**Kick-off: tethered inspection ROV with camera, grabber and a place for sonar**

Our buyer is an integrator who surveys bridge piers, quays and docks for one port authority. Divers do this work now, at high cost and in short spells. The integrator fits its own sonar and brings its own console and tether. We plan 40 vehicles a year.

**It must**
- work at 300 m, in sea and fresh water, and stand on deck from -5 to 40 °C
- make 1 m/s through still water, ahead and sideways, without turning, and hold depth
- show its grabber at work, and look from there to 15° above level, with 2,500 lm of its own light
- pick up 2 kg, and hold pipes and lines up to 50 mm thick, upright or level
- carry the integrator's sonar: a 39 mm barrel with its own collar and nut, up to 0.5 kg in water, which wants power and data from the vehicle
- let a technician change any fuse on the quay without taking the frame apart

**Limits**
- 800 x 560 x 320 mm without the tether, tools included
- 32 kg in air, ready to dive
- lifted by a single point, at twice its weight

**Given interfaces**
- Tether: neutral, 14 mm, with 300 V DC, an earth core and data on the power pair. It may pull with 600 N. The console supplies 2 kW and holds the stop button and the insulation monitor.

**Cost**
Parts and labour should stay under €14,000 a vehicle. There is no budget for tooling that 40 vehicles a year can't pay back.

**Means**
We are a mid-sized machine and assembly shop. We cut and fold sheet, weld, turn, mill, route and print plastics. Regular suppliers cast, mould, forge, extrude, cut gears, coat and make circuit boards. Motors, connectors and electronics may be bought.

## Design

I start with the loads. At 300 m the sea presses with 30 bar. The tether pulls with 600 N. The lifting point takes twice the weight: at 28.7 kg, 2 x 28.7 x 9.81 = 563 N. For speed I take a closed box with a drag coefficient of 1. The end face, 0.50 x 0.274 m, costs 0.5 x 1025 x 0.137 x 1² = 70 N at 1 m/s. The flank, 0.60 x 0.274 m, costs 84 N.

**Pushing a box sideways**

A ducted 68 mm propeller on a 290 W motor gives 0.36 N m at 5,600 rpm, which is 211 W at the shaft. I estimate 64 N in open water and 55 N where the stream passes the unit's own mount; both need a tank test. Two units facing ahead and one across would be the cheapest layout, but 64 N doesn't move the flank at 1 m/s. Four level units at 45° give about 4 x 55 x 0.707 = 156 N, ahead or sideways. Two more stand upright, 330 mm apart, in wells through the float, and hold depth. Six motors take 1,740 W of the 2 kW.

At that speed a 5 mm shaft seal under 30 bar would rub itself warm and wear. So the motors run flooded, with potted stators and water-lubricated ceramic bearings, and need no seal. The propellers come in two hands, 120 of each a year. That doesn't pay for moulds, so they are printed in PA12.

The windows between a duct's struts are 16.5 mm wide, and its mouth is 71 mm across, so a finger would reach the blades from either end. Two ribs, milled in one piece with the duct, part the inlet into gaps of 5.8 mm, 13 mm off the blades. A grille cut from 2 mm aluminium sheet closes the mouth with gaps of 6 mm, 11 mm off them. ISO 13857 asks for 10 mm behind such slots. Over 6 mm it asks for 20, so the grille's gaps may only be toleranced downward. Three M2 screws hold the grille, so the propeller can still be changed. Ribs and spokes fill about a fifth of each opening. I estimate that they take three tenths of the thrust, which leaves 0.7 x 156 = 109 N ahead or sideways.

**A frame that carries itself**

A welded stainless frame needs a jig, and foam to float it. HDPE is slightly lighter than water, doesn't corrode and is routed from sheet. Two 15 mm side plates join a 15 mm upper deck and a 12 mm lower one. HDPE holds a thread poorly, so every screw goes through to a nut, a barrel nut or a metal or acetal part. Windows in the side plates let most of the level jets out.

The float is PVC foam of 0.3 g/cm³, which crushes at 70 bar. Its 14 litres lift about 14 x (1.025 - 0.3) = 10 kg. A mould for a float shell would cost perhaps €20,000, or €500 a vehicle over a year's build, so the float is routed, sealed and painted. Thirteen 2 mm steel plates under the stern trim the vehicle. Each weighs about 0.29 kg in water. Three come off for fresh water.

The lifting eye stands in a well, level with the float's top. A yoke over the housing ties the weighted lower deck to the upper one. The tether's mesh grip hangs on a 6 mm steel anchor under the upper deck. Four M4 screws share its 600 N, and a slack loop goes on to the plug.

**One dry tube**

Converter, motor controllers, control board and modem share one housing, since a second would double the caps and seals. The tube is 110 mm outside and 98 inside. At 30 bar its bore sees 2 x 3 x 55² / (55² - 49²) = 29 MPa. The cap screws set the wall: 3 mm would have no room for them. In 6 mm an M3 thread keeps 1.5 mm on each side.

The converter loses about 135 W. Its base lies in an aluminium saddle, which two sealing screws draw down onto the tube. I estimate 10 K above the sea. These units ride on a tray fixed to the rear cap. To reach a fuse, one unplugs the cables, takes out eight cap screws and the two sealing screws, jacks the cap off and draws the tray aft.

**Eye and hand at the bow**

The camera swings through 120°, from straight down to 30° above level. At level it has risen into the float's notch, so float and upper deck have a concave bay that leaves its view free to both sides. The lamps stand 426 mm apart, well off the camera's axis, so that less silt lights up in front of the lens.

The camera's steel can weighs about 1.1 kg and hangs 52 mm from its axis: 1.1 x 9.81 x 0.052 = 0.56 N m. A 22 mm gearmotor gives 2 N m. The wrist needs as much, for 2 kg held 100 mm off its axis. Seal friction under pressure comes on top and must be measured; the gearmotor may have to grow. Cost decides here: both axes use the same can, plug, gearmotor, seal and bearings. Only nose and shaft differ. The sea pushes each 10 mm shaft inward with 78.5 mm² x 3 MPa = 236 N. The shaft's collar passes that through the rear bearing to the can, clear of the gearhead.

The wrist's bearings stand 31 mm apart. If the jaws hold a pile while the vehicle shoves sideways with at most 4 x 64 x 0.707 = 181 N, the grilles' estimated loss left out to be safe, the front bearing carries 181 x 131 / 31 = 765 N. The camera's short nose, with 11 mm between bearings, would make that 1,830 N.

A bought underwater servo drives the jaws with 4 N m. Half goes to each jaw, so each bar presses with 2 / 0.064 = 31 N. That is little to hold 2 kg by friction, so the bars hook round the load. A 50 mm pipe against the palm has its middle about 43 mm ahead of the pivots, and the bars close about 60 mm ahead. The coupling gears carry 200 N at the teeth, about 670 MPa on the flanks. Soft 316 would dent, so they are aged 17-4PH.

The sonar sits on a folded 316 bracket with a 40 mm hole, inside one side plate. The lower deck is cut away beneath it.

**Cables and assembly**

Besides the tether, twelve cables leave the rear cap. Those of the two stern thrusters are short; the other ten run forward under the upper deck, through acetal bridges. The camera's cable is tied to its cradle and hangs in a loop behind it, which takes up the tilt. Connectors, motor controllers, converter, modem, servo and gearmotors are bought.

Thrusters, drives, lamps and camera are built first, and all but the flooded thrusters are leak-tested. Housing, trim and grabber go on the lower deck; thrusters, lamps and camera hang from the upper one. The side plates join them, then come the cables and, last, the float.

**What the brief gets**

The model that follows still lacks the changes asked for below. They hold up its release, as each serves a must of the brief.

- Depth, 300 m: to be tested, each sealed unit in a pressure chamber.
- Sea and fresh water: to be trimmed in a tank, with the lamps asked for below in place. Deck temperatures: to be tested.
- Speed, 1 m/s: to be tested; the sums, with the grilles on, leave 109 - 84 = 25 N sideways for the tether. Ahead or sideways, two of the four units run in reverse, though; their loss and the tether's drag have still to be worked out. Going astern, the bow jets brush the camera can.
- Holding depth: to be tested; the two upright units give about 0.7 x 110 = 77 N through their grilles.
- Size: met, within 800 x 560 x 320 mm. The frame is 600 x 500 x 274 mm, and the closed jaws make it about 685 long, without the tether and its grip. Rolled by 90° and wide open, they reach 6 mm below the feet, so they stay shut on deck.
- Mass: met, 28.7 kg. The added lamps come on top, and the limit of 32 kg leaves 3.3 kg for them and the sonar.
- Light: 3,000 lm on rating. Ahead, 2,500 lm allows reflector and glass to lose a sixth, which must be measured; at the grabber it is missed. The lamps point straight ahead, and the jaws lie about 69° off their beams. Two more lamps of this kind must point at the jaws, lit in turn with the first pair so that they draw no extra power. Their place, clear of the open jaws and the bow jets, and the trim for their weight at the bow have still to be worked out.
- View: met, from the grabber to 30° above level, where 15° is asked. Straight down, though, the wrist and the lower deck hide much of the bottom.
- Pipes and lines of 50 mm: met; the wrist rolls 90° each way.
- Payload, 2 kg: the grip is to be tested. A load that weighs 2 kg in water pulls the bow down by an estimated 25 to 30°, and the upright thrusters, amidships, can't correct it. Either they move, one fore and one aft, or the load gets its own float; that choice is open.
- Sonar mount: met for a head that looks down. Its power and data: missed, as all twelve sockets are taken. All lamps must share one socket through a forked cable; the one this frees must bring the sonar fused 24 V and data, of a kind still to be settled with the integrator. A head that scans level loses at least 90° behind the side plate's post, and the bracket stands partly in a lift jet. Half a kilo there lists the vehicle by about 4°, which must be trimmed out. If the integrator's head scans level, the bracket needs a clearer place.
- Lift, 563 N plus twice the weight of the added lamps and the sonar, and tether, 600 N: to be proof-loaded.
- Fuses: met for the fuse block; the frame stays whole. Those on the control board and in the modem must be specified as plug-in.
- Cost: not costed; parts and labour must be priced against the €14,000 before release. Routed plates and float, printed propellers, the single housing and the shared drive serve it.

Two more points are mine. The wrist's front bearing is near its static limit in a full shove, or past it: makers rate a 6800 at about 0.6 to 0.84 kN. It needs a stronger bearing or a longer nose. And the thrusters need water, so on deck they may only be blipped. Even a blip could cut fingers in an open duct, so I pay for the grilles in thrust, and the tank test must be run with them on.

design.py (build123d, millimetres) builds the pieces and their assembly, and ends with product, the parts list, where each made piece names the folder of its shop programs. Its other words: bodies: what moves as one, the first standing still; joins: how the copies of a body hold; joints: a tree, each at 0 in the pose drawn; stops: copies that meet at the end of a range; couples: gears, screws, belts and cables; cables: drawn only; order: each copy with the way it comes from, and how far; show: about six seconds of the product at work; in_place: wound, tied or threaded where it sits; yearly: how many are made in a year; spec: the ratings, loads, sizes and flows of such a product; drives: what moves each axis; tools: tool points with their payload; balances: it walks, flies, swims or balances; tolerances: datums, sizes and fits that matter, by piece. Part 1 of 4:

FILE: design.py
"""Open-frame inspection ROV: six thrusters, a tilting camera, two lamps and a two-axis grabber. The bow points to -y."""
import math

from build123d import *


# ---- Screws: ISO metric coarse
PITCH = {2: 0.4, 3: 0.5, 4: 0.7, 5: 0.8, 6: 1, 8: 1.25, 10: 1.5, 16: 2}
CORE = {2: 1.6, 3: 2.5, 4: 3.3, 5: 4.2, 6: 5, 8: 6.8, 10: 8.5, 16: 14}
CLEAR = {2: 2.4, 3: 3.4, 4: 4.5, 5: 5.5, 6: 6.6, 8: 9}
HEAD = {2: 3.8, 3: 5.5, 4: 7, 5: 8.5, 6: 10, 8: 13}
SOCKET = {2: 1.5, 3: 2.5, 4: 3, 5: 4, 6: 5, 8: 6}
SINK = {2: (4.2, 2.2), 4: (8, 4.5)}  # counterbore: diameter, depth
WASHER = {3: (3.2, 9, 0.8), 4: (4.3, 12, 1), 5: (5.3, 15, 1.2), 6: (6.4, 18, 1.6)}  # ISO 7093: bore, outside, thickness
FLANGE_NUT = {4: (7, 10, 6), 6: (10, 14, 9)}  # nylon-insert flange nuts, DIN 6926: flats, flange, height
DECK_SINK = (13, 5.5)  # counterbore for an M4 screw on its wide washer
NUT_SINK, LOWER_SINK, EDGE_SINK = (13, 8), (13, 6), (16, 6.5)  # HDPE carries no thread: counterbores for the M4 nuts, and for an M5 screw on its washer
CSK_D = 6.8  # countersink for ISO 10642 M3
FINE = 1  # pitch of the turned threads
SLIT = 3  # gap of a split clamp
SLIP, SNUG = 0.05, 0.02  # play of a spigot in its bore, and of a hub on its shaft
GRIP = 0.005  # a bearing is pressed onto its shaft (k6), and slides into its seat (H7)
BEARINGS = {"695": (5, 13, 4), "6800": (10, 19, 5)}  # bore, outside, width
END_PLAY = 0.2  # of a shaft between the shoulders of its two bearings
SEAL_WEB, SEAL_PLAY = 1, 0.4  # the web that backs a shaft seal against the sea, and its play round the shaft
RING, GROOVE = 1.5, (2, 1.25)  # small O-rings: cord; groove width and depth
NOTCH = 6  # width of the seat of an M3 head, which is open to the rim
BUTTON, BUTTON_TAP = (12, 6, 5), 6.5  # button anodes, where large stainless parts meet aluminium: diameter, height, stud
JACKET_END = 2  # a cable's jacket ends this far above its gland's seat

# ---- Frame
LENGTH, WIDTH, HEIGHT = 600, 500, 274
PLATE = 15
BOW, INNER = LENGTH / 2, WIDTH / 2 - PLATE
NOSE_R, KNEE_Z, FOOT_Y = 55, 115, 232
WINDOW = [(33, 30, 25), (188, 30, 50), (242, 130, 80), (242, 176, 12), (33, 176, 12)]  # y, z, corner radius
UPPER_Z, LOWER_Z, LOWER_T = 196, 44, 12
UPPER_TOP, LOWER_TOP = UPPER_Z + PLATE, LOWER_Z + LOWER_T
BAY_HALF, BAY_R = 165, 240  # concave bay in deck and float
BAY_Y = BOW + math.sqrt(BAY_R**2 - BAY_HALF**2)
NOTCH_W, NOTCH_R, DECK_NOTCH_Y = 80, 8, -135
EDGE_SCREWS, EDGE_DEPTH = (-270, -110, 110, 270), 33  # side plate into barrel nuts in the upper deck
BARREL, BARREL_HOLE, BARREL_X = (10, 14), 10.2, INNER - 22
LOWER_END, LOWER_FLAT, LOWER_BOW, LOWER_STERN = 260, 180, -286, 188
WASH_X, WASH_MID, WASH_END = 124, (135, 130), 200  # cut-outs under the lift thrusters
SPARE_HOLES = [(x, y) for x in (110, 150) for y in (-215, -190)] + [(x, y) for x in (-104, -64) for y in (98, 123)]
BRACKET_W, BRACKET_LEG, BRACKET_T, BRACKET_HOLE, BRACKET_PITCH = 16, 30, 2, 22, 17
LOWER_BRACKETS = [s * (LOWER_END - 9 - k * BRACKET_PITCH) for s in (-1, 1) for k in (0, 1)]
UPPER_BRACKETS = (-22, 22)
SONAR_Z, SONAR_W, SONAR_H, SONAR_T, SONAR_REACH, SONAR_BORE = 76, 54, 44, 3, 33, 40
SONAR_HOLES = [(y, z) for y in (-18, 18) for z in (15, 37)]
# Trim: the stack leaves the vehicle level and about 0.06 kg light in sea water; three plates come off in fresh water, and one for each 0.3 kg of payload
WEIGHT, WEIGHTS, WEIGHT_HOLE, WEIGHT_Y = (230, 90, 2), 13, 48, 140
EYE_Y, EYE_WELL, EYE_PLATE, EYE_PILLAR = 0, 80, (30, 70, 3), (48, 26)  # lifting eye, its top level with the float's
BRIDGE_L, BRIDGE_W, BRIDGE_H, BRIDGE_GAP, BRIDGE_HOLE = 82, 12, 12, (56, 7.5), 35  # cable bridges
BRIDGES = [(x, y) for x in (-54, 54) for y in (-50, 100)]

# ---- Float
FLOAT_W, FLOAT_H, FLOAT_EDGE, FLOAT_NOTCH_Y = 468, HEIGHT - UPPER_TOP, 4, -147
POCKET_W, POCKET_H, POCKET_END = 60, 41, -110
FLOAT_BOLTS = [(x, y) for x in (-195, 195) for y in (-72, 72)]
SLEEVE_D, SLEEVE_L, SLEEVE_FLANGE, SLEEVE_SEAT = 12, 53, (26, 4), 28
WELL_D = 84  # wells of the lift thrusters

# ---- Thruster, flooded, with a potted stator and ceramic bearings: z along the shaft, 0 at the motor's nose
THRUSTER_X, THRUSTER_Y, THRUSTER_Z, THRUSTER_ANGLE = 129, 210, 154, 45
LIFT_X, LIFT_Z = 165, 244
DUCT_D, DUCT_BORE, DUCT_INLET, DUCT_MOUTH = 80, 70, -16, 25
RIB, GRILLE_T, GRILLE_HUB, GRILLE_CIRCLE, GRILLE_ANGLES = 1.2, 2, 16, 37.8, (30, 150, 270)  # grilles at both ends keep fingers off the blades: no gap is wider than 6
STRUT_W, STRUT_R, STRUT_ANGLES = 4, 3.5, (90, 210, 330)
POD_D, POD_TAIL, POD_FLOOR = 35, -67, -61.5
HUB_D, HUB_FRONT, HUB_BACK = 37, -8, -12  # the duct's hub ring, clamped between nose cap and can
POD_LAND, POD_THREAD, POD_THREAD_Z, NOSE_THREAD_Z = 33, 32, (-14, -19.5), (-15, -19)
STATOR_D, STATOR_BORE, STATOR_Z = 30, 21.6, (-19.5, POD_FLOOR)
ROTOR_D, ROTOR_Z, SHAFT_D, SHAFT_BODY, SHAFT_TIP = 21, (-21.5, -59.5), 5, 6, 20.5
POD_RELIEF, POD_BEARING_Z = 9, -5.5
THRUSTER_CABLE = 5.5
POD_LEAD, POD_DRAIN = (11.25, 7), (10, 5)  # holes in the tail for the lead, and for rinsing: radius, diameter
POD_SCREW_Z, POD_SPOT, STATOR_NOTCH = -44, (6, 0.3), (3.2, 1.3)  # two screws in the can's side key the stator
POD_RIM_Z, POD_PIN_HOLE, POD_PIN = -5, 14.3, (2.5, 1.5)  # holes for a pin spanner: radius; diameter and depth
TAIL_SEAT = POD_FLOOR - BEARINGS["695"][2] - END_PLAY
PROP_D, PROP_HUB, PROP_Z, PROP_PITCH, PROP_PIN_Z = 68, 14, (1, 14), 55, 2.5
BLADE = [(4, 9, 3), (13, 20, 2.6), (23, 31, 2), (30, 30, 1.6), (35, 17, 1.4)]  # radius, chord, thickness
MOUNT_W, MOUNT_T, MOUNT_Z, MOUNT_HOLE, MOUNT_CLAMP = 45, 10, -58, 14, 25
MOUNT_RING, MOUNT_NECK, MOUNT_BAR, MOUNT_R = 41, 15, 10, 2.5
MOUNT_H = UPPER_Z - THRUSTER_Z
LIFT_ARM, LIFT_BAR, LIFT_HOLE = 65, 16, 57

# ---- Main housing: z along the tube, 0 at a cap's shoulder
HULL_D, HULL_BORE, HULL_L, HULL_Z, HULL_FRONT = 110, 98, 320, 112, -164
HULL_REAR = HULL_FRONT + HULL_L
CAP_T, CAP_SPIGOT, CAP_CIRCLE, CAP_ANGLES = 8, 16, 52, [22.5 + 45 * k for k in range(8)]
CAP_RING, CAP_GROOVE, CAP_GROOVES, CAP_HOLLOW = 3, (4, 2.5), (-5, -11), -4
CAP_SEAT, JACK_ANGLES = 0.5, (90, 270)  # bare seats under the screws, for earth; M3 holes in which long screws jack the cap out
PORT_CIRCLE, PORT_ANGLES, AUX_CIRCLE = 39, [15 + 30 * k for k in range(12)], 22
PORT_SHANK, PORT_PLUG = 10, (15, 36)  # bulkhead sockets; their plugs' diameter and reach
CHOCK_Y, CHOCK_X, CHOCK_W, CHOCK_H, CHOCK_HOLES = (-152, 75), (18, 72), 20, 12, (46, 66.5)
LINER_T, LINER_RIB, LINER_SQUEEZE, STRAP_T = 3, (2.5, 2), 0.7, 2
STRAP_R = HULL_D / 2 + LINER_T - LINER_SQUEEZE
YOKE_T, YOKE_FOOT, YOKE_KNEE, YOKE_NECK = 3, 7, 30, (24, 70)  # the stern saddle also hangs the weighted lower deck from the upper one

# ---- Tether: a cable grip on the upper deck takes the pull, and a slack loop goes on to the plug. Nothing stands behind the rear cap, so the tray draws out aft
ANCHOR_W, ANCHOR_T, ANCHOR_Y, ANCHOR_HOLES, ANCHOR_EYE = 44, 6, (172, 264), (180, 206), 250
TETHER_D, PLUG_D, PLUG_L = 14, 20, 86
GRIP_LUG, GRIP_MESH, GRIP_DROP = (18, 4), (85, 185), 11.2  # the mesh's ends and its axis, from the lug

# ---- Inside the main housing
TRAY_W, TRAY_T, TRAY_Y = 96, 6, (HULL_FRONT + CAP_SPIGOT + 2, HULL_REAR - CAP_SPIGOT)
TRAY_NOTCH, TRAY_SLOT, TRAY_SLOTS = (16, 26), (7, 22), [(0, 98), (-16, -42), (-39.5, 0), (39.5, 0)]
EARTH_STUD, EARTH_TAB = (14, -14), 6
FOOT, FOOT_X, FOOT_HOLE = (20, 12, 10), 21, 5
UNIT_BASE = 5  # under the screw heads of the bought units
ESC, ESC_HOLE, ESC_Y, ESC_X = (8, 44, 22), 15, 62, (-30, -18, -6, 6, 18, 30)
FUSES, FUSES_HOLE, FUSES_Y = (68, 34, 20), 16, 4
CONVERTER, CONVERTER_HOLE, CONVERTER_Y = (61, 117, 13), (25.4, 53.3), -84  # full-brick outline
# The converter's base lies in a heat saddle, which two sealing screws draw down onto the tube; both joints are pasted. 135 W warm it 10 K above the sea
SADDLE_D, SADDLE_L, SADDLE_CHANNEL, SADDLE_FLOOR, SADDLE_HOLE = HULL_BORE - 0.1, 120, 64, -28, (40, 45)
DRAW_PITCH, DRAW_HOLE, DRAW_SPOT, DRAW_ACCESS = 70, 5.3, (11, 0.4), 14
MODEM, MODEM_HOLE, MODEM_Y = (56, 90, 18), (22, 40), -98
SERVER, SERVER_AT, COMPASS, COMPASS_AT = (24, 42, 14), (-13, -86), (20, 14, 5), (0, -135)  # on the modem's lid; the compass is far from the 24 V leads
BOARD, BOARD_HOLE, BOARD_Y, SPACER_L = (70, 100, 1.6), (31, 46), 15, 12

# ---- Lamp: z along the beam, 0 at the rim
LAMP_X, LAMP_Y, LAMP_Z = 213, -285, 180
LAMP_HEAD, LAMP_D, LAMP_L, LAMP_THREAD = (30, 16), 26, 62, 26
BEZEL_Z, BEZEL_BORE, BEZEL_MOUTH, BEZEL_NOTCH, BEZEL_ANGLES = (-1.5, -7), 16, 21, (2, 1.2), (45, 135, 225, 315)
GLASS, REFLECTOR, LED_T = (24, 3), (17, 9), 2
REFLECTOR_PLAY = 0.4  # under the glass, which bears on its seat and seal alone
LAMP_POCKET = LED_T + REFLECTOR[1] + REFLECTOR_PLAY
GLASS_RING, GLASS_GROOVE = 19, (10.4, 2, 1.15)  # face seal: the ring's bore; the groove's middle radius, width and depth
LAMP_THREAD_Z = BEZEL_Z[1] - 0.5
LAMP_BLOCK, LAMP_BLOCK_L, LAMP_BLOCK_X, LAMP_BLOCK_HOLE = (-26, 21.5, -17.5), 45, -19.5, 15  # inboard, outboard, bottom
LAMP_SLIT = 1

# ---- Camera: z along the can, 0 at the top of its shell
CAMERA_Y, CAMERA_Z = -268, 203
CAN_D, CAN_WAIST, CAN_BORE, CAN_L, CAN_BAND, CAN_FLAT = 70, 62, 48, 49.5, 9.5, 34
CAN_CIRCLE, TOP_ANGLES, RING_ANGLES = 31.5, [60 * k for k in range(6)], [30 + 60 * k for k in range(6)]
TOP_T, TOP_NOTCH, CAN_SPIGOT, CAN_RING, CAN_GROOVE = 6, 2, 7, 2, (2.7, 1.5)
RING_T, RING_NOTCH, RING_CONE, PORT_D, PORT_T, APERTURE = 12, 3, 3, 56, 6, 46
PORT_PLAY = 0.2  # acrylic swells with heat and water
CAN_HOLES = [(x, z) for x in (-5, 5) for z in (-5, -45)]
MODULE, MODULE_HOLE, LENS, CAMERA_GLAND = 32, 12.5, (14, 20), (12, 1.5)

# ---- Camera tilt
TILT_Y, TILT_Z, TILT_NOSE_X, TILT_RANGE = -216, 175, -26, 120
TILT_PLATE, TILT_GAP = (62, -232, -117, 3), 36.5  # half width, front, back, thickness
TILT_SCREWS = [(x, y) for x in (-52, 52) for y in (-190, -145)]
ARM_T, ARM_R, ARM_BACK, ARM_HOLES, ARM_HOLE_OUT, ARM_CLAMP = 8, 19, 46, (28, 40), 1, 20
ARM_TOP = UPPER_Z - TILT_PLATE[3] - TILT_Z
BUSH_D, BUSH_FLANGE = 12, (18, 1)
CHEEK_T, CHEEK_R, FINGER, FINGER_END = 8, 10, (7, 9), 10  # cradle
CRADLE_FACE = CAMERA_Y + CAN_FLAT - TILT_Y
STOP_PIN, STOP_R, STOP_SLOT = (4, 14), 13, (4.2, 5)  # a pin in the cradle runs in an arc of the pivot arm, whose ends are the stops
CRADLE_ANODE_X, ARM_ANODE = -18, -7.5
CAMERA_CABLE, TIE, TIE_AT = 6, (2.5, 0.8), (10, 4.5)  # the cable is tied to the cheek's sloping edge: band; the hole, along the edge and in from it

# ---- Sealed drive of tilt and wrist: z along the shaft, 0 at the nose
DRIVE_D, DRIVE_CAN, DRIVE_L = 30, (-5, -82), 92
DRIVE_LAND, DRIVE_THREAD, DRIVE_SPIGOT = 27, 26, 10
DRIVE_SEAL, DRIVE_RELIEF, DRIVE_PIN_HOLE, DRIVE_PIN, DRIVE_PILOT = (10, 16, 4), 15, 11, (2.5, 2.5), 10
SKIRT_D, SKIRT_Z = 24, (-5.5, -21.5)  # the nose's skirt, and the outer faces of the two bearings in it
DRIVE_WALL = (SKIRT_Z[1] - END_PLAY, -25.5)
GEARMOTOR, GEARMOTOR_TAIL, GEARMOTOR_CIRCLE, TANG = (22, 57), (20, 26), 8.5, (6, 3, 6)
TANG_POCKET = (TANG[1] + 2 * SLIP, 7.6, 1.3)
OUTPUT_END = SKIRT_Z[1] + 0.5  # the shaft ends inside its rear bearing, which passes the sea's thrust to the can's wall, clear of the gearmotor
OUTPUT_D, OUTPUT_TIP, OUTPUT_COLLAR, OUTPUT_FLAT, SET_Z, SET_L = 10, 15, 12.5, (1, 5), 5, 6
PLUG_POCKETS, PLUG_FLATS, PLUG_GLAND_Z = ((21, 1), (14, 7)), 28, -5  # pockets for the motor's tail and for its leads

# ---- Wrist and grabber: the grabber's origin lies midway between the jaw pivots
WRIST_Y, WRIST_Z, WRIST_RANGE, WRIST_GLAND = -266, 74, 90, 14
WRIST_REACH = 20
WRIST_FACE = WRIST_Y - WRIST_REACH
WRIST_BLOCK, WRIST_HOLE, WRIST_CLAMP, WRIST_CLAMP_X = (31, 19, 40), (19, 12), 11, -26  # half width, top, length
WRIST_BLOCK_Y = WRIST_FACE + WRIST_BLOCK[2] / 2
STOP_T, STOP_X, STOP_Y, STOP_HOLES = 6, (13.5, 21, 31), (-17.5, 9.5), [(26, -13), (26, 4.5)]  # stop plate; a lug on the palm meets its tongue from above and below
TONGUE, LUG = 6, (8, 36)
STOP_HANGER = (26, -4.25)
GRABBER_Y, GRABBER_Z, SERVO, SERVO_BAND, SERVO_GLAND_Z = -314, WRIST_Z, (44, 20, 42), (-10, 0), -15
SERVO_CORNER, SERVO_SINK, SERVO_SCREW_Z = (18.5, 6.5), (4.4, 1.8), sum(SERVO_BAND) / 2
PALM, PALM_FRONT, PALM_HUB, PALM_SLOT = (30, 33, 54), -14, 20, 17
PALM_BACK = PALM_FRONT + PALM[1]
MODULE_M, TEETH, GEAR_T, BACKLASH = 1, 20, 10, 0.08  # gears that couple the jaws, under the palm
PIVOT_X, PIVOT_D, DOWEL_D, DOWEL_R = MODULE_M * TEETH / 2, 7, 2, 6
GEAR_PHASE = 90 / TEETH  # a quarter pitch, so that two gears of one kind mesh
JAW_L, JAW_T, JAW_W, JAW_TIP, JAW_PLAY, JAW_RANGE = 64, 3, 10, 6.5, 0.25, (-1.7, 80)
JAW_HOOK = 7  # the arms bow outward, so that the bars close behind the middle of pipes up to 60.3 across
ARM_TEETH, ARM_BACKLASH, ARM_ADDENDUM = 7, 0.35, 0.8  # teeth on the arms' roots keep the upper arms in step; their play leaves the drive to the gears
JAW_POSE = 0.7
JAW_Z = PALM[2] / 2 + JAW_PLAY
BAR_AF, BAR_DEPTH = 12, 9
JAW_PAD = (1, 50)  # rubber round the two gripping faces of each bar: thickness, length
JOURNAL, PIVOT_L, PIVOT_FLANGE = 5, 5, (11, 1)  # flanged polymer bushes on 5 mm pins
CARRIER_W, CARRIER_T, CARRIER_Y, CARRIER_PINS = 32, 4, (-7, 11.5), (16, 24)  # the carrier's pins bear the gears, so the servo only turns them
CARRIER_BORE = 4.98  # reamed for a press fit on the ISO 2338 m6 pins
CARRIER_Z = -JAW_Z - JAW_T - GEAR_T - PIVOT_FLANGE[1] - JAW_PLAY - CARRIER_T

# ---- Lengths of the blind threads
YOKE_TAP, LAMP_TAP, LAMP_GLAND_TAP, ARM_TAP, PLUG_TAP, GRILLE_TAP = 11, 10.7, 8, 8, 9.5, 4
HULL_TAP, PORT_TAP, TETHER_TAP, ANODE_TAP, FOOT_TAP, EARTH_TAP = 10, 13, 17, 7.5, 9.5, 8.5
CONVERTER_TAP, SADDLE_TAP, DRAW_TAP = 6.5, 11.5, 12
TOP_TAP, RING_TAP, CRADLE_TAP, SPACER_TAP, WRIST_TAP, WRIST_CLAMP_TAP, STOP_TAP, CARRIER_TAP = 7, 8, 6, 6, 9.5, 8, 7.5, 8


# ---- Sketch helpers
def polar(radius, angles):
    return [(radius * math.cos(math.radians(a)), radius * math.sin(math.radians(a))) for a in angles]


def corners(x, y, about=0):
    return [(i * x, about + k * y) for i in (-1, 1) for k in (-1, 1)]


def outline(points, plane=Plane.XY):
    """A polygon through (x, y), or (x, y, radius) where the corner is rounded."""
    with BuildSketch() as sketch:
        with BuildLine():
            Polyline([p[:2] for p in points], close=True)
        make_face()
        for x, y, *radius in points:
            if radius:
                fillet(sketch.vertices().sort_by_distance((x, y, 0))[0], radius[0])
    face = sketch.face()
    return plane * (face if face.normal_at().Z > 0 else -face)


def half_section(points):
    """Half of a turned section through (r, z), or (r, z, size) where the corner is chamfered."""
    path = []
    for before, (r, z, *size), after in zip(points[-1:] + points, points, points[1:] + points[:1]):
        here = Vector(r, 0, z)
        path += [here + (Vector(p[0], 0, p[1]) - here).normalized() * size[0] for p in (before, after)] if size else [here]
    return Face(Wire.make_polygon(path))


def groove(r, z, size, play=SLIP):
    """An O-ring groove in a spigot of radius r, listed downward; its depth counts from the bore."""
    width, root = size[0], r + play / 2 - size[1]
    return [(r, z + width / 2), (root, z + width / 2), (root, z - width / 2), (r, z - width / 2)]


def screwed_spigot(land, thread, shoulder, seal, end):
    """A sealed spigot from its shoulder down: land with O-ring groove, relief, fine thread."""
    r, root = (land - SLIP) / 2, thread / 2 - 0.75
    return [(r, shoulder), *groove(r, seal, GROOVE), (r, seal - 2), (root, seal - 2), (root, seal - 3.5), (thread / 2, seal - 3.5), (thread / 2, end, 0.7)]


def seal_seat(seal, seat, relief, shoulder, face):
    """From a bearing's seat outward: its shoulder, the relief of its inner ring, the web, and the seat of the shaft seal."""
    shaft, outside, deep = seal
    way, floor = (shaft + SEAL_PLAY) / 2, face - deep
    return [(seat / 2, shoulder), (relief / 2, shoulder), (relief / 2, floor - SEAL_WEB), (way, floor - SEAL_WEB), (way, floor), (outside / 2, floor), (outside / 2, face, 0.3)]


def screw_notches(circle, angles, top):
    """Seats for the heads of a ring of screws, open to the rim."""
    with BuildSketch(Plane.XY.offset(top)) as sketch:
        with PolarLocations(circle + NOTCH / 2, len(angles), start_angle=angles[0]):
            SlotCenterToCenter(NOTCH, NOTCH)
    return sketch.sketch


def face_at(origin, normal):
    return Plane(origin, z_dir=normal).location


def tapped(size, depth):
    """A blind thread at the current locations, drilled two and a half pitches deeper."""
    down = (Align.CENTER, Align.CENTER, Align.MAX)
    Cylinder(size / 2, depth, align=down, mode=Mode.SUBTRACT)
    Cylinder(CORE[size] / 2, depth + 2.5 * PITCH[size], align=down, mode=Mode.SUBTRACT)


def drilled(diameter, depth):
    Cylinder(diameter / 2, depth, align=(Align.CENTER, Align.CENTER, Align.MAX), mode=Mode.SUBTRACT)


def bay_plan(width, length, notch_end):
    """Plan of the upper deck and the float: a bay at each end, and the camera's notch in the bow."""
    with BuildSketch() as sketch:
        Rectangle(width, length)
        with Locations((0, -BAY_Y), (0, BAY_Y)):
            Circle(BAY_R, mode=Mode.SUBTRACT)
        with Locations((0, notch_end)):
            RectangleRounded(NOTCH_W, BOW, NOTCH_R, align=(Align.CENTER, Align.MAX), mode=Mode.SUBTRACT)
    return sketch.sketch


# ---- Where the units stand
def place(origin, z, x):
    return Plane(origin, x_dir=x, z_dir=z).location


def level_thruster(side, end):
    """The mouth looks inward and away from the middle of the vehicle; local y is up."""
    sin, cos = math.sin(math.radians(THRUSTER_ANGLE)), math.cos(math.radians(THRUSTER_ANGLE))
    axis = Vector(-side * sin, end * cos, 0)
    return place((side * THRUSTER_X, end * THRUSTER_Y, THRUSTER_Z), axis, Vector(0, 0, 1).cross(axis))


LEVEL_THRUSTERS = [level_thruster(side, end) for end in (-1, 1) for side in (-1, 1)]
LIFT_THRUSTERS = [place((side * LIFT_X, 0, LIFT_Z), (0, 0, 1), (0, side, 0)) for side in (-1, 1)]
THRUSTERS = LEVEL_THRUSTERS + LIFT_THRUSTERS
THRUSTER_NAMES = ["bow left", "bow right", "stern left", "stern right", "lift left", "lift right"]
RIGHT_HANDED, LEFT_HANDED = (0, 3, 4), (1, 2, 5)
MOUNT_SCREWS = [tuple((at * Pos(x, 0, MOUNT_Z + MOUNT_T / 2)).position)[:2] for at in LEVEL_THRUSTERS for x in (-MOUNT_HOLE, MOUNT_HOLE)]
LAMP_BLOCK_Y = LAMP_Y + LAMP_HEAD[1] + LAMP_BLOCK_L / 2
ANCHOR_SCREWS = [(x, y) for x in (-MOUNT_HOLE, MOUNT_HOLE) for y in ANCHOR_HOLES]
DECK_SCREWS = (
    MOUNT_SCREWS
    + corners(LIFT_X - LIFT_HOLE, MOUNT_HOLE)
    + corners(LAMP_X + LAMP_BLOCK_X, LAMP_BLOCK_HOLE, LAMP_BLOCK_Y)
    + ANCHOR_SCREWS
    + [(x, CHOCK_Y[1]) for x in (-MOUNT_HOLE, MOUNT_HOLE)]
)
BRIDGE_SCREWS = [(x + dx, y) for x, y in BRIDGES for dx in (-BRIDGE_HOLE, BRIDGE_HOLE)]
DECK_SINKS = DECK_SCREWS + BRIDGE_SCREWS  # counterbored from above, under the float
UPPER_NUTS = TILT_SCREWS + [(s * (INNER - BRACKET_HOLE), y) for s in (-1, 1) for y in UPPER_BRACKETS]
CHOCK_SCREWS, STRAP_SCREWS = ([(s * x, y) for y in CHOCK_Y for s in (-1, 1)] for x in CHOCK_HOLES)
LOWER_NUTS = CHOCK_SCREWS + STRAP_SCREWS + [(s * (INNER - BRACKET_HOLE), y) for s in (-1, 1) for y in LOWER_BRACKETS]
WEIGHT_SCREWS = [(x, WEIGHT_Y) for x in (-WEIGHT_HOLE, WEIGHT_HOLE)]
WRIST_SCREWS = corners(*WRIST_HOLE, WRIST_BLOCK_Y)
DRAW_SCREWS = [(0, CONVERTER_Y + s * DRAW_PITCH / 2) for s in (-1, 1)]
SIDE_NUTS = (
    [(y, LOWER_TOP + BRACKET_HOLE) for y in LOWER_BRACKETS]
    + [(y, UPPER_Z - BRACKET_HOLE) for y in UPPER_BRACKETS]
    + [(y, SONAR_Z + z) for y, z in SONAR_HOLES]
)
SIDE_SINKS = [(y, UPPER_Z + PLATE / 2) for y in EDGE_SCREWS]
BARRELS = [(s * BARREL_X, y) for s in (-1, 1) for y in EDGE_SCREWS]
ARM_SCREWS = [(s * (TILT_GAP + ARM_T / 2 + ARM_HOLE_OUT), TILT_Y + y) for s in (-1, 1) for y in ARM_HOLES]
ESC_SCREWS = [(x, ESC_Y + dy) for x in ESC_X for dy in (-ESC_HOLE, ESC_HOLE)]
FUSES_SCREWS = [(x, FUSES_Y) for x in (-FUSES_HOLE, FUSES_HOLE)]
CONVERTER_SCREWS, MODEM_SCREWS, BOARD_SCREWS = corners(*CONVERTER_HOLE, CONVERTER_Y), corners(*MODEM_HOLE, MODEM_Y), corners(*BOARD_HOLE, BOARD_Y)
SADDLE_SCREWS = corners(*SADDLE_HOLE, CONVERTER_Y)
FOOT_SCREWS = [(s * (FOOT_X + FOOT_HOLE), TRAY_Y[1] - FOOT[1] / 2) for s in (-1, 1)]
FOOT_STUDS = [(s * (FOOT_X - FOOT_HOLE), TRAY_T / 2 + FOOT[2] / 2) for s in (-1, 1)]
PORTS, ANODES = polar(PORT_CIRCLE, PORT_ANGLES) + polar(AUX_CIRCLE, (90, 270)), polar(AUX_CIRCLE, (0, 180))
GEAR_PINS = polar(DOWEL_R, (90 - GEAR_PHASE, 270 - GEAR_PHASE))
MODULE_SCREWS = [(-MODULE_HOLE, -MODULE_HOLE), (MODULE_HOLE, MODULE_HOLE)]
POD_SCREWS = [face_at((s * POD_D / 2, 0, POD_SCREW_Z), (s, 0, 0)) for s in (-1, 1)]
POD_DRAINS = polar(POD_DRAIN[0], STRUT_ANGLES[1:])
CARRIER_SCREWS = [(x, (CARRIER_Y[1] + PALM_BACK) / 2) for x in (-PIVOT_X, PIVOT_X)]
SERVO_CORNERS = [face_at((x, y, s * SERVO[2] / 2), (0, 0, s)) for s in (1, -1) for x, y in corners(*SERVO_CORNER)]
FINGER_LEVELS = sorted({z + CAMERA_Z - TILT_Z for _, z in CAN_HOLES})
CHEEK_TOP = Vector(TILT_NOSE_X - 1 - CHEEK_T / 2, CRADLE_FACE + FINGER[0], FINGER_LEVELS[1] + FINGER[1] / 2)
CHEEK_SLOPE = Plane(CHEEK_TOP, x_dir=(-1, 0, 0), z_dir=(0, CHEEK_R - CHEEK_TOP.Y, CHEEK_R / 2 - CHEEK_TOP.Z)).location  # z runs down the cheek's edge, y out of it
TIE_HOLE = (CHEEK_SLOPE * Pos(CHEEK_T / 2, -TIE_AT[1], TIE_AT[0])).position


# ---- Frame
def make_side_plate():
    half = [(FOOT_Y, 0, 8), (BOW, KNEE_Z, 8), (BOW, HEIGHT, NOSE_R)]
    with BuildPart() as part:
        extrude(outline(half + [(-y, z, r) for y, z, r in reversed(half)]), PLATE)
        for end in (-1, 1):
            extrude(outline([(end * y, z, r) for y, z, r in WINDOW]), PLATE, mode=Mode.SUBTRACT)
        with Locations(*[(y, z, PLATE) for y, z in SIDE_NUTS]):
            CounterBoreHole(CLEAR[4] / 2, NUT_SINK[0] / 2, NUT_SINK[1])
        with Locations(*[(y, z, PLATE) for y, z in SIDE_SINKS]):
            CounterBoreHole(CLEAR[5] / 2, EDGE_SINK[0] / 2, EDGE_SINK[1])
    return part.part


def make_upper_deck():
    with BuildPart() as part:
        extrude(bay_plan(2 * INNER, LENGTH, DECK_NOTCH_Y), PLATE)
        with Locations((-LIFT_X, 0), (LIFT_X, 0)):
            Hole(WELL_D / 2)
        with Locations(*[(x, y, PLATE) for x, y in DECK_SINKS]):
            CounterBoreHole(CLEAR[4] / 2, DECK_SINK[0] / 2, DECK_SINK[1])
        with Locations(*[(x, y, PLATE) for x, y in UPPER_NUTS]):
            CounterBoreHole(CLEAR[4] / 2, NUT_SINK[0] / 2, NUT_SINK[1])
        with Locations(*FLOAT_BOLTS):
            Hole(CLEAR[6] / 2)
        with Locations(*BARRELS):
            Hole(BARREL_HOLE / 2)
        with Locations((0, EYE_Y)):
            Hole(CLEAR[8] / 2)
        with Locations(*[face_at((s * INNER, y, PLATE / 2), (s, 0, 0)) for s in (-1, 1) for y in EDGE_SCREWS]):
            drilled(CLEAR[5], EDGE_DEPTH)
    return part.part


def make_lower_deck():
    with BuildPart() as part:
        with BuildSketch():
            with BuildLine():
                ThreePointArc((-LOWER_FLAT, -LOWER_END), (0, LOWER_BOW), (LOWER_FLAT, -LOWER_END))
                ThreePointArc((-LOWER_FLAT, LOWER_END), (0, LOWER_STERN), (LOWER_FLAT, LOWER_END))
                for side in (-1, 1):
                    waist = Line((side * WASH_X, -WASH_MID[1] / 2), (side * WASH_X, WASH_MID[1] / 2))
                    for end, start in ((-1, waist @ 0), (1, waist @ 1)):
                        bend = TangentArc(start, (side * WASH_MID[0], end * WASH_MID[1]), tangent=(0, end))
                        TangentArc(bend @ 1, (side * INNER, end * WASH_END), tangent=bend % 1)
                        Polyline((side * INNER, end * WASH_END), (side * INNER, end * LOWER_END), (side * LOWER_FLAT, end * LOWER_END))
            make_face()
        extrude(amount=LOWER_T, dir=(0, 0, 1))
        fillet(part.edges().filter_by(Axis.Z).filter_by(lambda e: abs(abs(e.center().X) - LOWER_FLAT) < 0.1), 40)
        with Locations(*[face_at((x, y, 0), (0, 0, -1)) for x, y in LOWER_NUTS]):
            CounterBoreHole(CLEAR[4] / 2, LOWER_SINK[0] / 2, LOWER_SINK[1])
        with Locations(*WEIGHT_SCREWS):
            Hole(CLEAR[6] / 2)
        with Locations(*DRAW_SCREWS):
            Hole(DRAW_ACCESS / 2)
        with Locations(*WRIST_SCREWS):
            Hole(CLEAR[4] / 2)
        with Locations(*SPARE_HOLES):
            Hole(CLEAR[5] / 2)
    return part.part


def make_float():
    # Closed-cell PVC buoyancy foam of 0.3 g/cm3, which crushes at 70 bar; it is sealed, then painted
    with BuildPart() as part:
        extrude(outline([(-BOW, 0), (BOW, 0), (BOW, FLOAT_H, NOSE_R), (-BOW, FLOAT_H, NOSE_R)], Plane.YZ), WIDTH, both=True)
        extrude(bay_plan(FLOAT_W, LENGTH + NOSE_R, FLOAT_NOTCH_Y), FLOAT_H + 1, mode=Mode.INTERSECT)
        fillet(part.edges().filter_by(lambda e: is_sharp(part.part, e)), FLOAT_EDGE)
        with BuildSketch():  # room for the camera's cable
            with Locations((0, POCKET_END)):
                RectangleRounded(POCKET_W, POCKET_W, NOTCH_R, align=(Align.CENTER, Align.MAX))
        extrude(amount=POCKET_H, mode=Mode.SUBTRACT)
        with Locations((-LIFT_X, 0), (LIFT_X, 0)):
            Hole(WELL_D / 2)
        with Locations((0, EYE_Y)):
            Hole(EYE_WELL / 2)
        with Locations(*[(x, y, FLOAT_H) for x, y in FLOAT_BOLTS]):
            CounterBoreHole((SLEEVE_D + 0.5) / 2, SLEEVE_SEAT / 2, FLOAT_H - SLEEVE_L + SLEEVE_FLANGE[1])
    return part.part


def is_sharp(solid, edge):
    normals = [face.normal_at(edge @ 0.5) for face in solid.faces() if any(edge.is_same(e) for e in face.edges())]
    return normals[0].dot(normals[-1]) < 0.99


def make_float_sleeve():
    bore, (flange, thick) = CLEAR[6] / 2, SLEEVE_FLANGE
    with BuildPart() as part:
        revolve(half_section([(bore, 0), (SLEEVE_D / 2, 0, 0.5), (SLEEVE_D / 2, SLEEVE_L - thick), (flange / 2, SLEEVE_L - thick), (flange / 2, SLEEVE_L, 0.5), (bore, SLEEVE_L)]))
    return part.part


def angle_section(reach, height, t):
    return outline([(0, 0, 2 * t), (reach, 0), (reach, t), (t, t, t), (t, height), (0, height)], Plane.XZ)


def make_angle_bracket():
    with BuildPart() as part:
        extrude(angle_section(BRACKET_LEG, BRACKET_LEG, BRACKET_T), BRACKET_W / 2, both=True)
        with BuildSketch():
            SlotOverall(2 * BRACKET_LEG, BRACKET_W)
        extrude(amount=BRACKET_LEG, mode=Mode.INTERSECT)
        with BuildSketch(Plane.YZ):
            SlotOverall(2 * BRACKET_LEG, BRACKET_W, rotation=90)
        extrude(amount=BRACKET_LEG, mode=Mode.INTERSECT)
        with Locations(face_at((BRACKET_HOLE, 0, BRACKET_T), (0, 0, 1)), face_at((BRACKET_T, 0, BRACKET_HOLE), (1, 0, 0))):
            drilled(CLEAR[4], BRACKET_T)
    return part.part


def make_sonar_bracket():
    reach = SONAR_REACH + SONAR_W / 2
    with BuildPart() as part:
        extrude(angle_section(reach, SONAR_H, SONAR_T), SONAR_W / 2, both=True)
        with BuildSketch():
            SlotOverall(2 * reach, SONAR_W)
        extrude(amount=SONAR_H, mode=Mode.INTERSECT)
        fillet(part.edges().filter_by(Axis.X).group_by(Axis.Z)[-1], SONAR_T)
        with Locations((SONAR_REACH, 0)):
            Hole(SONAR_BORE / 2)
        with Locations(*[face_at((SONAR_T, y, z), (1, 0, 0)) for y, z in SONAR_HOLES]):
            drilled(CLEAR[4], SONAR_T)
    return part.part


def make_trim_weight():
    with BuildPart() as part:
        with BuildSketch():
            RectangleRounded(*WEIGHT[:2], 6)
            with Locations((-WEIGHT_HOLE, 0), (WEIGHT_HOLE, 0)):
                Circle(CLEAR[6] / 2, mode=Mode.SUBTRACT)
        extrude(amount=WEIGHT[2])
    return part.part


def make_eye_pillar():
    d, high = EYE_PILLAR
    with BuildPart() as part:
        revolve(half_section([(CLEAR[8] / 2, 0), (d / 2, 0, 0.5), (d / 2, high, 8), (CLEAR[8] / 2, high)]))
    return part.part


def make_tether_anchor():
    (front, back), half = ANCHOR_Y, ANCHOR_W / 2
    with BuildPart() as part:
        extrude(outline([(-half, front, 4), (half, front, 4), (half, back, 16), (-half, back, 16)]), ANCHOR_T)
        with Locations(*ANCHOR_SCREWS):
            Hole(4 / 2)
        with Locations((0, ANCHOR_EYE)):
            Hole(8 / 2)
    return part.part


def make_eye_plate():
    with BuildPart() as part:
        with BuildSketch():
            RectangleRounded(*EYE_PLATE[:2], 6)
            Circle(CLEAR[8] / 2, mode=Mode.SUBTRACT)
        extrude(amount=EYE_PLATE[2])
    return part.part


def make_cable_bridge():
    half, gap, depth = BRIDGE_L / 2, BRIDGE_GAP[0] / 2, BRIDGE_GAP[1]
    with BuildPart() as part:
        extrude(outline([(-half, -BRIDGE_H, 1), (half, -BRIDGE_H, 1), (half, 0), (gap, 0), (gap, -depth, 3.5), (-gap, -depth, 3.5), (-gap, 0), (-half, 0)]), BRIDGE_W)
        with Locations(*[face_at((x, 0, BRIDGE_W / 2), (0, 1, 0)) for x in (-BRIDGE_HOLE, BRIDGE_HOLE)]):
            drilled(4, BRIDGE_H)
    return part.part


# ---- Split clamps
def tee_mount(reach, bar):
    """A slim ring on a slit neck that ends in a cross bar; it takes a fifth of the stream round the can."""
    with BuildPart() as part:
        with BuildSketch() as sketch:
            Circle(MOUNT_RING / 2)
            Rectangle(MOUNT_NECK, reach, align=(Align.CENTER, Align.MIN))
            with Locations((0, reach)):
                Rectangle(MOUNT_W, bar, align=(Align.CENTER, Align.MAX))
            fillet(sketch.vertices().filter_by(lambda v: abs(abs(v.X) - MOUNT_NECK / 2) < 0.01 and v.Y < reach - 1), MOUNT_R)
            Circle((POD_D + SLIP) / 2, mode=Mode.SUBTRACT)
            Rectangle(SLIT, reach, align=(Align.CENTER, Align.MIN), mode=Mode.SUBTRACT)
        extrude(amount=MOUNT_T)
        with Locations(face_at((MOUNT_NECK / 2, MOUNT_CLAMP, MOUNT_T / 2), (1, 0, 0))):  # clear on the head's side, M4 on the other
            drilled(CLEAR[4], MOUNT_NECK / 2)
            drilled(4, MOUNT_NECK)
    return part.part


def make_thruster_mount():
    with BuildPart() as part:
        add(tee_mount(MOUNT_H, MOUNT_BAR))
        with Locations(*[face_at((x, MOUNT_H, MOUNT_T / 2), (0, 1, 0)) for x in (-MOUNT_HOLE, MOUNT_HOLE)]):
            drilled(4, MOUNT_BAR)
    return part.part


def make_lift_mount():
    with BuildPart() as part:
        add(tee_mount(LIFT_ARM, LIFT_BAR))
        with Locations((-MOUNT_HOLE, LIFT_HOLE), (MOUNT_HOLE, LIFT_HOLE)):
            Hole(4 / 2)
    return part.part


def make_lamp_clamp():
    (inboard, outboard, bottom), top = LAMP_BLOCK, UPPER_Z - LAMP_Z
    with BuildPart() as part:
        extrude(outline([(inboard, bottom, 2), (outboard, bottom), (outboard, top), (inboard, top)]), LAMP_BLOCK_L / 2, both=True)
        Hole((LAMP_D + SLIP) / 2)
        Box(-inboard, LAMP_SLIT, LAMP_BLOCK_L, align=(Align.MAX, Align.CENTER, Align.CENTER), mode=Mode.SUBTRACT)
        with Locations(face_at((LAMP_BLOCK_X, bottom, 0), (0, -1, 0))):
            drilled(*SINK[4])
            drilled(CLEAR[4], -bottom)
            drilled(4, top - bottom)
        with Locations(*[face_at((LAMP_BLOCK_X, top, z), (0, 1, 0)) for z in (-LAMP_BLOCK_HOLE, LAMP_BLOCK_HOLE)]):
            tapped(4, LAMP_TAP)
    return part.part


def make_wrist_clamp():
    (half, top, length), bottom = WRIST_BLOCK, LOWER_TOP - WRIST_Z
    shoulder = top / 2
    with BuildPart() as part:
        with BuildSketch() as sketch:
            Circle(top)
            add(outline([(-half, bottom), (half, bottom), (half, shoulder, 2), (-half, shoulder, 2)]))
            with Locations((0, bottom)):
                Rectangle(2 * half, top, align=(Align.CENTER, Align.MAX), mode=Mode.SUBTRACT)
            fillet(sketch.vertices().filter_by(lambda v: abs(v.Y - shoulder) < 0.01 and abs(v.X) < top), 6.5)
            Circle((DRIVE_D + SLIP) / 2, mode=Mode.SUBTRACT)
            Rectangle(half, SLIT, align=(Align.MAX, Align.CENTER), mode=Mode.SUBTRACT)
        extrude(amount=length / 2, both=True)
        with Locations(*[face_at((WRIST_CLAMP_X, shoulder, z), (0, 1, 0)) for z in (-WRIST_CLAMP, WRIST_CLAMP)]):
            drilled(CLEAR[3], shoulder)
            tapped(3, shoulder + WRIST_CLAMP_TAP)
        with Locations(*[face_at((x, bottom, z), (0, -1, 0)) for x, z in corners(*WRIST_HOLE)]):
            tapped(4, WRIST_TAP)
        with Locations(*[(x, y, length / 2) for x, y in STOP_HOLES]):
            tapped(3, STOP_TAP)
    return part.part


def make_stop_plate():
    (tip, inner, outer), (low, high), half = STOP_X, STOP_Y, TONGUE / 2
    with BuildPart() as part:
        extrude(outline([(inner, low, 1), (outer, low, 1), (outer, high, 2), (inner, high, 1), (inner, half, 1), (tip, half, 0.5), (tip, -half, 0.5), (inner, -half, 1)]), STOP_T)
        with Locations(*[(x, y, STOP_T) for x, y in STOP_HOLES]):
            CounterSinkHole(CLEAR[3] / 2, CSK_D / 2, counter_sink_angle=90)
        with Locations(STOP_HANGER):  # it hangs by this hole in the anodising bath
            Hole(CLEAR[3] / 2)
    return part.part


# ---- Thruster
def make_motor_can():
    r, (start, end), seat = POD_D / 2, POD_THREAD_Z, BEARINGS["695"][1]
    bore, minor = (STATOR_D + SLIP) / 2, (POD_THREAD - FINE) / 2
    with BuildPart() as part:
        revolve(half_section([
            (POD_RELIEF / 2, POD_TAIL), (r, POD_TAIL, 0.8), (r, HUB_BACK), (POD_LAND / 2, HUB_BACK, 0.3), (POD_LAND / 2, start), (POD_THREAD / 2, start),
            (POD_THREAD / 2, end), (minor, end), (minor, end - 2), (bore, end - 2.5), (bore, POD_FLOOR),
            (seat / 2, POD_FLOOR, 0.3), (seat / 2, TAIL_SEAT), (POD_RELIEF / 2, TAIL_SEAT),
        ]))
        with Locations((0, POD_LEAD[0], POD_FLOOR)):
            drilled(POD_LEAD[1], POD_FLOOR - POD_TAIL)
        with Locations(*[(x, y, POD_FLOOR) for x, y in POD_DRAINS]):
            drilled(POD_DRAIN[1], POD_FLOOR - POD_TAIL)
        with Locations(*POD_SCREWS):
            drilled(*POD_SPOT)
            drilled(3, r / 2)
    return part.part


def make_nose_cap():
    (_, outside, width), (start, end), land, root = BEARINGS["695"], NOSE_THREAD_Z, (POD_LAND - SLIP) / 2, POD_THREAD / 2 - 0.75
    room, seat = POD_BEARING_Z - width - 1, outside + SNUG  # the play takes the retaining compound
    with BuildPart() as part:
        revolve(half_section([
            (8, 0), (11.5, POD_RIM_Z), (HUB_D / 2, POD_RIM_Z, 0.8), (HUB_D / 2, HUB_FRONT), (land, HUB_FRONT), (land, start + 1.5), (root, start + 1.5), (root, start),
            (POD_THREAD / 2, start), (POD_THREAD / 2, end, 0.7), (11, end, 0.3), (11, room), (seat / 2, room, 0.3), (seat / 2, POD_BEARING_Z), (POD_RELIEF / 2, POD_BEARING_Z), (POD_RELIEF / 2, 0),
        ]))
        with Locations((-POD_PIN_HOLE, 0, POD_RIM_Z), (POD_PIN_HOLE, 0, POD_RIM_Z)):  # for a pin spanner
            drilled(*POD_PIN)
    return part.part


def make_propeller_shaft():
    width, seat, neck = BEARINGS["695"][2], (SHAFT_D + GRIP) / 2, PROP_Z[1] - 1.5
    shoulder = POD_BEARING_Z - width
    with BuildPart() as part:
        revolve(half_section([
            (0, SHAFT_TIP), (2, SHAFT_TIP, 0.5), (2, PROP_Z[1]), (1.5, PROP_Z[1]), (1.5, neck), (SHAFT_D / 2, neck, 0.4), (SHAFT_D / 2, POD_BEARING_Z + 1),
            (seat, POD_BEARING_Z), (seat, shoulder), (SHAFT_BODY / 2, shoulder), (SHAFT_BODY / 2, POD_FLOOR),
            (seat, POD_FLOOR), (seat, POD_FLOOR - width, 0.3), (0, POD_FLOOR - width),
        ]))
        with Locations(face_at((0, 0, PROP_PIN_Z), (1, 0, 0))):
            Hole(DOWEL_D / 2)
    return part.part

def ribs(inner, outer, count):
    """Concentric ribs that part a ring-shaped opening into equal gaps, drawn in the current sketch."""
    pitch = (outer - inner + RIB) / (count + 1)
    for k in range(count, 0, -1):
        Circle(inner + k * pitch)
        Circle(inner + k * pitch - RIB, mode=Mode.SUBTRACT)


def make_duct():
    r, bore, hub = DUCT_D / 2, DUCT_BORE / 2, (POD_LAND + SLIP) / 2
    with BuildPart() as part:
        with BuildSketch(Plane.XZ):
            with BuildLine():
                Polyline((r - 1.2, DUCT_INLET), (r, 0), (r, DUCT_MOUTH))
                Polyline((r, DUCT_MOUTH), (bore + 0.6, DUCT_MOUTH), (bore, PROP_Z[1] + 2), (bore, HUB_FRONT), (hub, HUB_FRONT), (hub, HUB_BACK), (bore, HUB_BACK))
                TangentArc((bore, HUB_BACK), (bore + 2.2, DUCT_INLET), tangent=(0, -1))
                Line((bore + 2.2, DUCT_INLET), (r - 1.2, DUCT_INLET))
            make_face()
        revolve(axis=Axis.Z)
        with BuildSketch(Plane.XY.offset(HUB_BACK)) as windows:
            Circle(bore)
            Circle(HUB_D / 2, mode=Mode.SUBTRACT)
            for angle in STRUT_ANGLES:
                Rectangle(r, STRUT_W, rotation=angle, align=(Align.MIN, Align.CENTER), mode=Mode.SUBTRACT)
            fillet(windows.vertices().filter_by(lambda v: min(abs(v.X * s - v.Y * c) for c, s in polar(1, STRUT_ANGLES)) < STRUT_W), STRUT_R)
        extrude(amount=HUB_FRONT - HUB_BACK, mode=Mode.SUBTRACT)
        with BuildSketch(Plane.XY.offset(DUCT_INLET)):  # the inlet's grille; its corners are drawn sharp, but keep the radius of a 3 mm cutter
            ribs(POD_D / 2, bore + 2.2, 2)
            for angle in STRUT_ANGLES:
                Rectangle(r - 2, STRUT_W, rotation=angle, align=(Align.MIN, Align.CENTER))
            Circle(HUB_D / 2, mode=Mode.SUBTRACT)
        extrude(amount=HUB_BACK - DUCT_INLET)
        with Locations(*[(x, y, DUCT_MOUTH) for x, y in polar(GRILLE_CIRCLE, GRILLE_ANGLES)]):
            tapped(2, GRILLE_TAP)
    return part.part


def make_duct_grille():
    bore = DUCT_BORE / 2 + 0.6
    with BuildPart() as part:
        with BuildSketch():
            Circle(DUCT_D / 2)
            Circle(bore, mode=Mode.SUBTRACT)
            ribs(GRILLE_HUB / 2, bore, 3)
            Circle(GRILLE_HUB / 2)
            for angle in range(0, 360, 60):
                Rectangle(bore + 1, STRUT_W / 2, rotation=angle, align=(Align.MIN, Align.CENTER))
            with Locations(*polar(GRILLE_CIRCLE, GRILLE_ANGLES)):
                Circle(CLEAR[2] / 2, mode=Mode.SUBTRACT)
        extrude(amount=GRILLE_T)
    return part.part


def make_propeller(hand):
    """Three blades of constant pitch; hand is 1 for a right-hand screw and -1 for a left-hand one."""
    low, high = PROP_Z
    with BuildPart() as blade:
        for radius, chord, thick in BLADE:
            with BuildSketch(Plane.YZ.offset(radius).shift_origin((radius, 0, (low + high) / 2))):
                SlotOverall(chord, thick, rotation=hand * math.degrees(math.atan2(PROP_PITCH, 2 * math.pi * max(radius, PROP_HUB / 2))))
        loft()
        Cylinder(PROP_D / 2, 2 * PROP_D, mode=Mode.INTERSECT)
    with BuildPart() as part:
        revolve(half_section([(0, low), (PROP_HUB / 2, low), (PROP_HUB / 2, high, 1.2), (0, high)]))
        with PolarLocations(0, 3, start_angle=45 - 15 * hand):
            add(blade.part)
        Hole((SHAFT_D + 0.2) / 2)
        with Locations((0, 0, PROP_PIN_Z + DOWEL_D / 2)):  # slot for the drive pin
            Box(10.6, DOWEL_D + 0.3, high, align=(Align.CENTER, Align.CENTER, Align.MAX), mode=Mode.SUBTRACT)
    return part.part


def make_right_propeller():
    return make_propeller(1)


def make_left_propeller():
    return make_propeller(-1)


# ---- Main housing
def make_main_tube():
    with BuildPart() as part:
        revolve(half_section([(HULL_BORE / 2, 0, 0.7), (HULL_D / 2, 0, 0.3), (HULL_D / 2, HULL_L, 0.3), (HULL_BORE / 2, HULL_L, 0.7)]))
        with Locations(*[face_at((x, y, z), (0, 0, way)) for x, y in polar(CAP_CIRCLE, CAP_ANGLES) for z, way in ((0, -1), (HULL_L, 1))]):
            tapped(3, HULL_TAP)
        with Locations(*[face_at((0, -HULL_D / 2, y - HULL_FRONT), (0, -1, 0)) for _, y in DRAW_SCREWS]):
            drilled(*DRAW_SPOT)
            drilled(DRAW_HOLE, HULL_D / 4)
    return part.part


def hull_cap(floor):
    r = (HULL_BORE - SLIP) / 2
    hollow = [(r - 9, -CAP_SPIGOT, 0.5), (r - 9, floor), (0, floor)] if floor > -CAP_SPIGOT else [(0, floor)]
    with BuildPart() as part:
        revolve(half_section([(0, CAP_T), (HULL_D / 2, CAP_T, 0.3), (HULL_D / 2, 0), (r, 0), *groove(r, CAP_GROOVES[0], CAP_GROOVE), *groove(r, CAP_GROOVES[1], CAP_GROOVE), (r, -CAP_SPIGOT, 1), *hollow]))
        extrude(screw_notches(CAP_CIRCLE, CAP_ANGLES, CAP_T), -CAP_SEAT, mode=Mode.SUBTRACT)
        with Locations(*[(x, y, CAP_T) for x, y in polar(CAP_CIRCLE, CAP_ANGLES)]):
            drilled(CLEAR[3], CAP_T)
        with Locations(*[(x, y, CAP_T) for x, y in polar(CAP_CIRCLE, JACK_ANGLES)]):
            drilled(3, CAP_T)
    return part.part


def make_front_cap():
    return hull_cap(CAP_HOLLOW)


def make_rear_cap():
    through = CAP_T + CAP_SPIGOT
    with BuildPart() as part:
        add(hull_cap(-CAP_SPIGOT))
        with Locations(*[(x, y, CAP_T) for x, y in PORTS]):
            drilled(CORE[10], through)
            drilled(10, PORT_TAP)
        with Locations((0, 0, CAP_T)):
            drilled(CORE[16], through)
            drilled(16, TETHER_TAP)
        with Locations(*[(x, y, CAP_T) for x, y in ANODES]):
            tapped(4, ANODE_TAP)
        with Locations(*[face_at((x, y, -CAP_SPIGOT), (0, 0, -1)) for x, y in FOOT_STUDS]):
            tapped(4, FOOT_TAP)
        with Locations(face_at((*EARTH_STUD, -CAP_SPIGOT), (0, 0, -1))):
            tapped(3, EARTH_TAP)
    return part.part


def make_chock():
    inboard, outboard = CHOCK_X
    with BuildPart() as part:
        with BuildSketch():
            add(outline([(inboard, 0), (outboard, 0), (outboard, CHOCK_H), (inboard, CHOCK_H)]))
            with Locations((0, HULL_Z - LOWER_TOP)):
                Circle(HULL_D / 2, mode=Mode.SUBTRACT)
        extrude(amount=CHOCK_W / 2, both=True)
        with Locations(*[face_at((x, CHOCK_H, 0), (0, 1, 0)) for x in CHOCK_HOLES]):
            drilled(CLEAR[4], CHOCK_H)
    return part.part


def make_strap():
    foot, end, t = LOWER_TOP + CHOCK_H - HULL_Z, CHOCK_X[1], STRAP_T
    with BuildPart() as part:
        with BuildSketch():
            Circle(STRAP_R + t)
            Circle(STRAP_R, mode=Mode.SUBTRACT)
            split(bisect_by=Plane.XZ, keep=Keep.BOTTOM)
            for s in (-1, 1):
                add(outline([(s * STRAP_R, 0), (s * STRAP_R, foot, 2 * t), (s * end, foot), (s * end, foot + t), (s * (STRAP_R + t), foot + t, t), (s * (STRAP_R + t), 0)]))
        extrude(amount=CHOCK_W / 2, both=True)
        with Locations(*[face_at((s * CHOCK_HOLES[1], foot + t, 0), (0, 1, 0)) for s in (-1, 1)]):
            drilled(CLEAR[4], t)
    return part.part


def make_yoke():
    foot, top, end, leg, (neck, shoulder) = LOWER_TOP + CHOCK_H - HULL_Z, UPPER_Z - HULL_Z, CHOCK_X[1], STRAP_R + YOKE_T, YOKE_NECK
    side = [(end, foot), (end, foot + YOKE_FOOT), (leg, foot + YOKE_FOOT, 2.7), (leg, YOKE_KNEE, 20), (neck, shoulder, 8), (neck, top)]
    with BuildPart() as part:
        with BuildSketch():
            add(outline(side + [(-x, *rest) for x, *rest in reversed(side)]))
            Circle(STRAP_R, mode=Mode.SUBTRACT)
            Rectangle(2 * STRAP_R, STRAP_R, align=(Align.CENTER, Align.MAX), mode=Mode.SUBTRACT)
        extrude(amount=CHOCK_W / 2, both=True)
        with Locations(*[face_at((s * CHOCK_HOLES[1], foot + YOKE_FOOT, 0), (0, 1, 0)) for s in (-1, 1)]):
            drilled(CLEAR[4], YOKE_FOOT)
        with Locations(*[face_at((x, top, 0), (0, 1, 0)) for x in (-MOUNT_HOLE, MOUNT_HOLE)]):
            tapped(4, YOKE_TAP)
    return part.part


def make_tray():
    front, rear = TRAY_Y
    with BuildPart() as part:
        with BuildSketch():
            add(outline([(-TRAY_W / 2, front, 3), (TRAY_W / 2, front, 3), (TRAY_W / 2, rear, 3), (-TRAY_W / 2, rear, 3)]))
            with Locations((0, rear)):
                RectangleRounded(TRAY_NOTCH[0], 2 * TRAY_NOTCH[1], 4, mode=Mode.SUBTRACT)
            with Locations(*TRAY_SLOTS):
                SlotOverall(TRAY_SLOT[1], TRAY_SLOT[0], rotation=90, mode=Mode.SUBTRACT)
        extrude(amount=TRAY_T)
        with Locations(*ESC_SCREWS):
            Hole(CLEAR[3] / 2)
        with Locations(*FOOT_SCREWS, *SADDLE_SCREWS):
            Hole(CLEAR[4] / 2)
        with Locations(*FUSES_SCREWS, *MODEM_SCREWS, *BOARD_SCREWS):
            Hole(3 / 2)
    return part.part


def make_heat_saddle():
    """z along the tube, y up."""
    r, top = SADDLE_D / 2, -TRAY_T / 2
    with BuildPart() as part:
        revolve(half_section([(0, -SADDLE_L / 2), (r, -SADDLE_L / 2, 1), (r, SADDLE_L / 2, 1), (0, SADDLE_L / 2)]))
        for width, floor in ((HULL_D, top), (SADDLE_CHANNEL, SADDLE_FLOOR)):
            with Locations((0, floor, 0)):
                Box(width, HULL_D, SADDLE_L, align=(Align.CENTER, Align.MIN, Align.CENTER), mode=Mode.SUBTRACT)
        with Locations(*[face_at((x, top, z), (0, 1, 0)) for x, z in corners(*SADDLE_HOLE)]):
            tapped(4, SADDLE_TAP)
        with Locations(*[face_at((x, SADDLE_FLOOR, z), (0, 1, 0)) for x, z in corners(*CONVERTER_HOLE)]):
            tapped(3, CONVERTER_TAP)
        with Locations(*[face_at((0, -r, s * DRAW_PITCH / 2), (0, -1, 0)) for s in (-1, 1)]):
            tapped(5, DRAW_TAP)
    return part.part


def make_tray_foot():
    with BuildPart() as part:
        Box(*FOOT)
        with Locations((FOOT_HOLE, 0)):
            Hole(4 / 2)
        with Locations(face_at((-FOOT_HOLE, 0, 0), (0, 1, 0))):
            Hole(CLEAR[4] / 2)
    return part.part


def make_control_board():
    with BuildPart() as part:
        with BuildSketch():
            RectangleRounded(*BOARD[:2], 3)
            with Locations(*corners(*BOARD_HOLE)):
                Circle(3.2 / 2, mode=Mode.SUBTRACT)
        extrude(amount=BOARD[2])
    return part.part


# ---- Lamp
def make_lamp_body():
    (head, long), seat, minor = LAMP_HEAD, BEZEL_Z[1] - GLASS[1], (LAMP_THREAD - FINE) / 2
    floor, bore = seat - LAMP_POCKET, REFLECTOR[0] / 2 + 0.1
    rim, (middle, width, depth) = GLASS[0] / 2 + 0.15, GLASS_GROOVE
    with BuildPart() as part:
        revolve(half_section([
            (LAMP_THREAD / 2, 0), (head / 2, 0, 0.5), (head / 2, -long, 0.5), (LAMP_D / 2, -long), (LAMP_D / 2, -LAMP_L, 1), (4, -LAMP_L), (4, LAMP_GLAND_TAP - LAMP_L),
            (CORE[8] / 2, LAMP_GLAND_TAP - LAMP_L), (CORE[8] / 2, floor), (bore, floor), (bore, seat), (rim, seat), (rim, seat + 0.6), (minor, seat + 1),
            (minor, LAMP_THREAD_Z), (LAMP_THREAD / 2, LAMP_THREAD_Z),
        ]))
        with BuildSketch(Plane.XY.offset(seat)):
            Circle(middle + width / 2)
            Circle(middle - width / 2, mode=Mode.SUBTRACT)
        extrude(amount=-depth, mode=Mode.SUBTRACT)
    return part.part


def make_lamp_bezel():
    front, back = BEZEL_Z
    with BuildPart() as part:
        revolve(half_section([(BEZEL_MOUTH / 2, front), (LAMP_THREAD / 2, front, 0.6), (LAMP_THREAD / 2, back, 0.6), (BEZEL_BORE / 2, back), (BEZEL_BORE / 2, back + 1.5)]))
        with Locations(*[Pos(0, 0, front) * Rot(0, 0, angle) for angle in BEZEL_ANGLES]):  # for a key
            Box(LAMP_THREAD, BEZEL_NOTCH[0], 2 * BEZEL_NOTCH[1], align=(Align.MIN, Align.CENTER, Align.CENTER), mode=Mode.SUBTRACT)
    return part.part
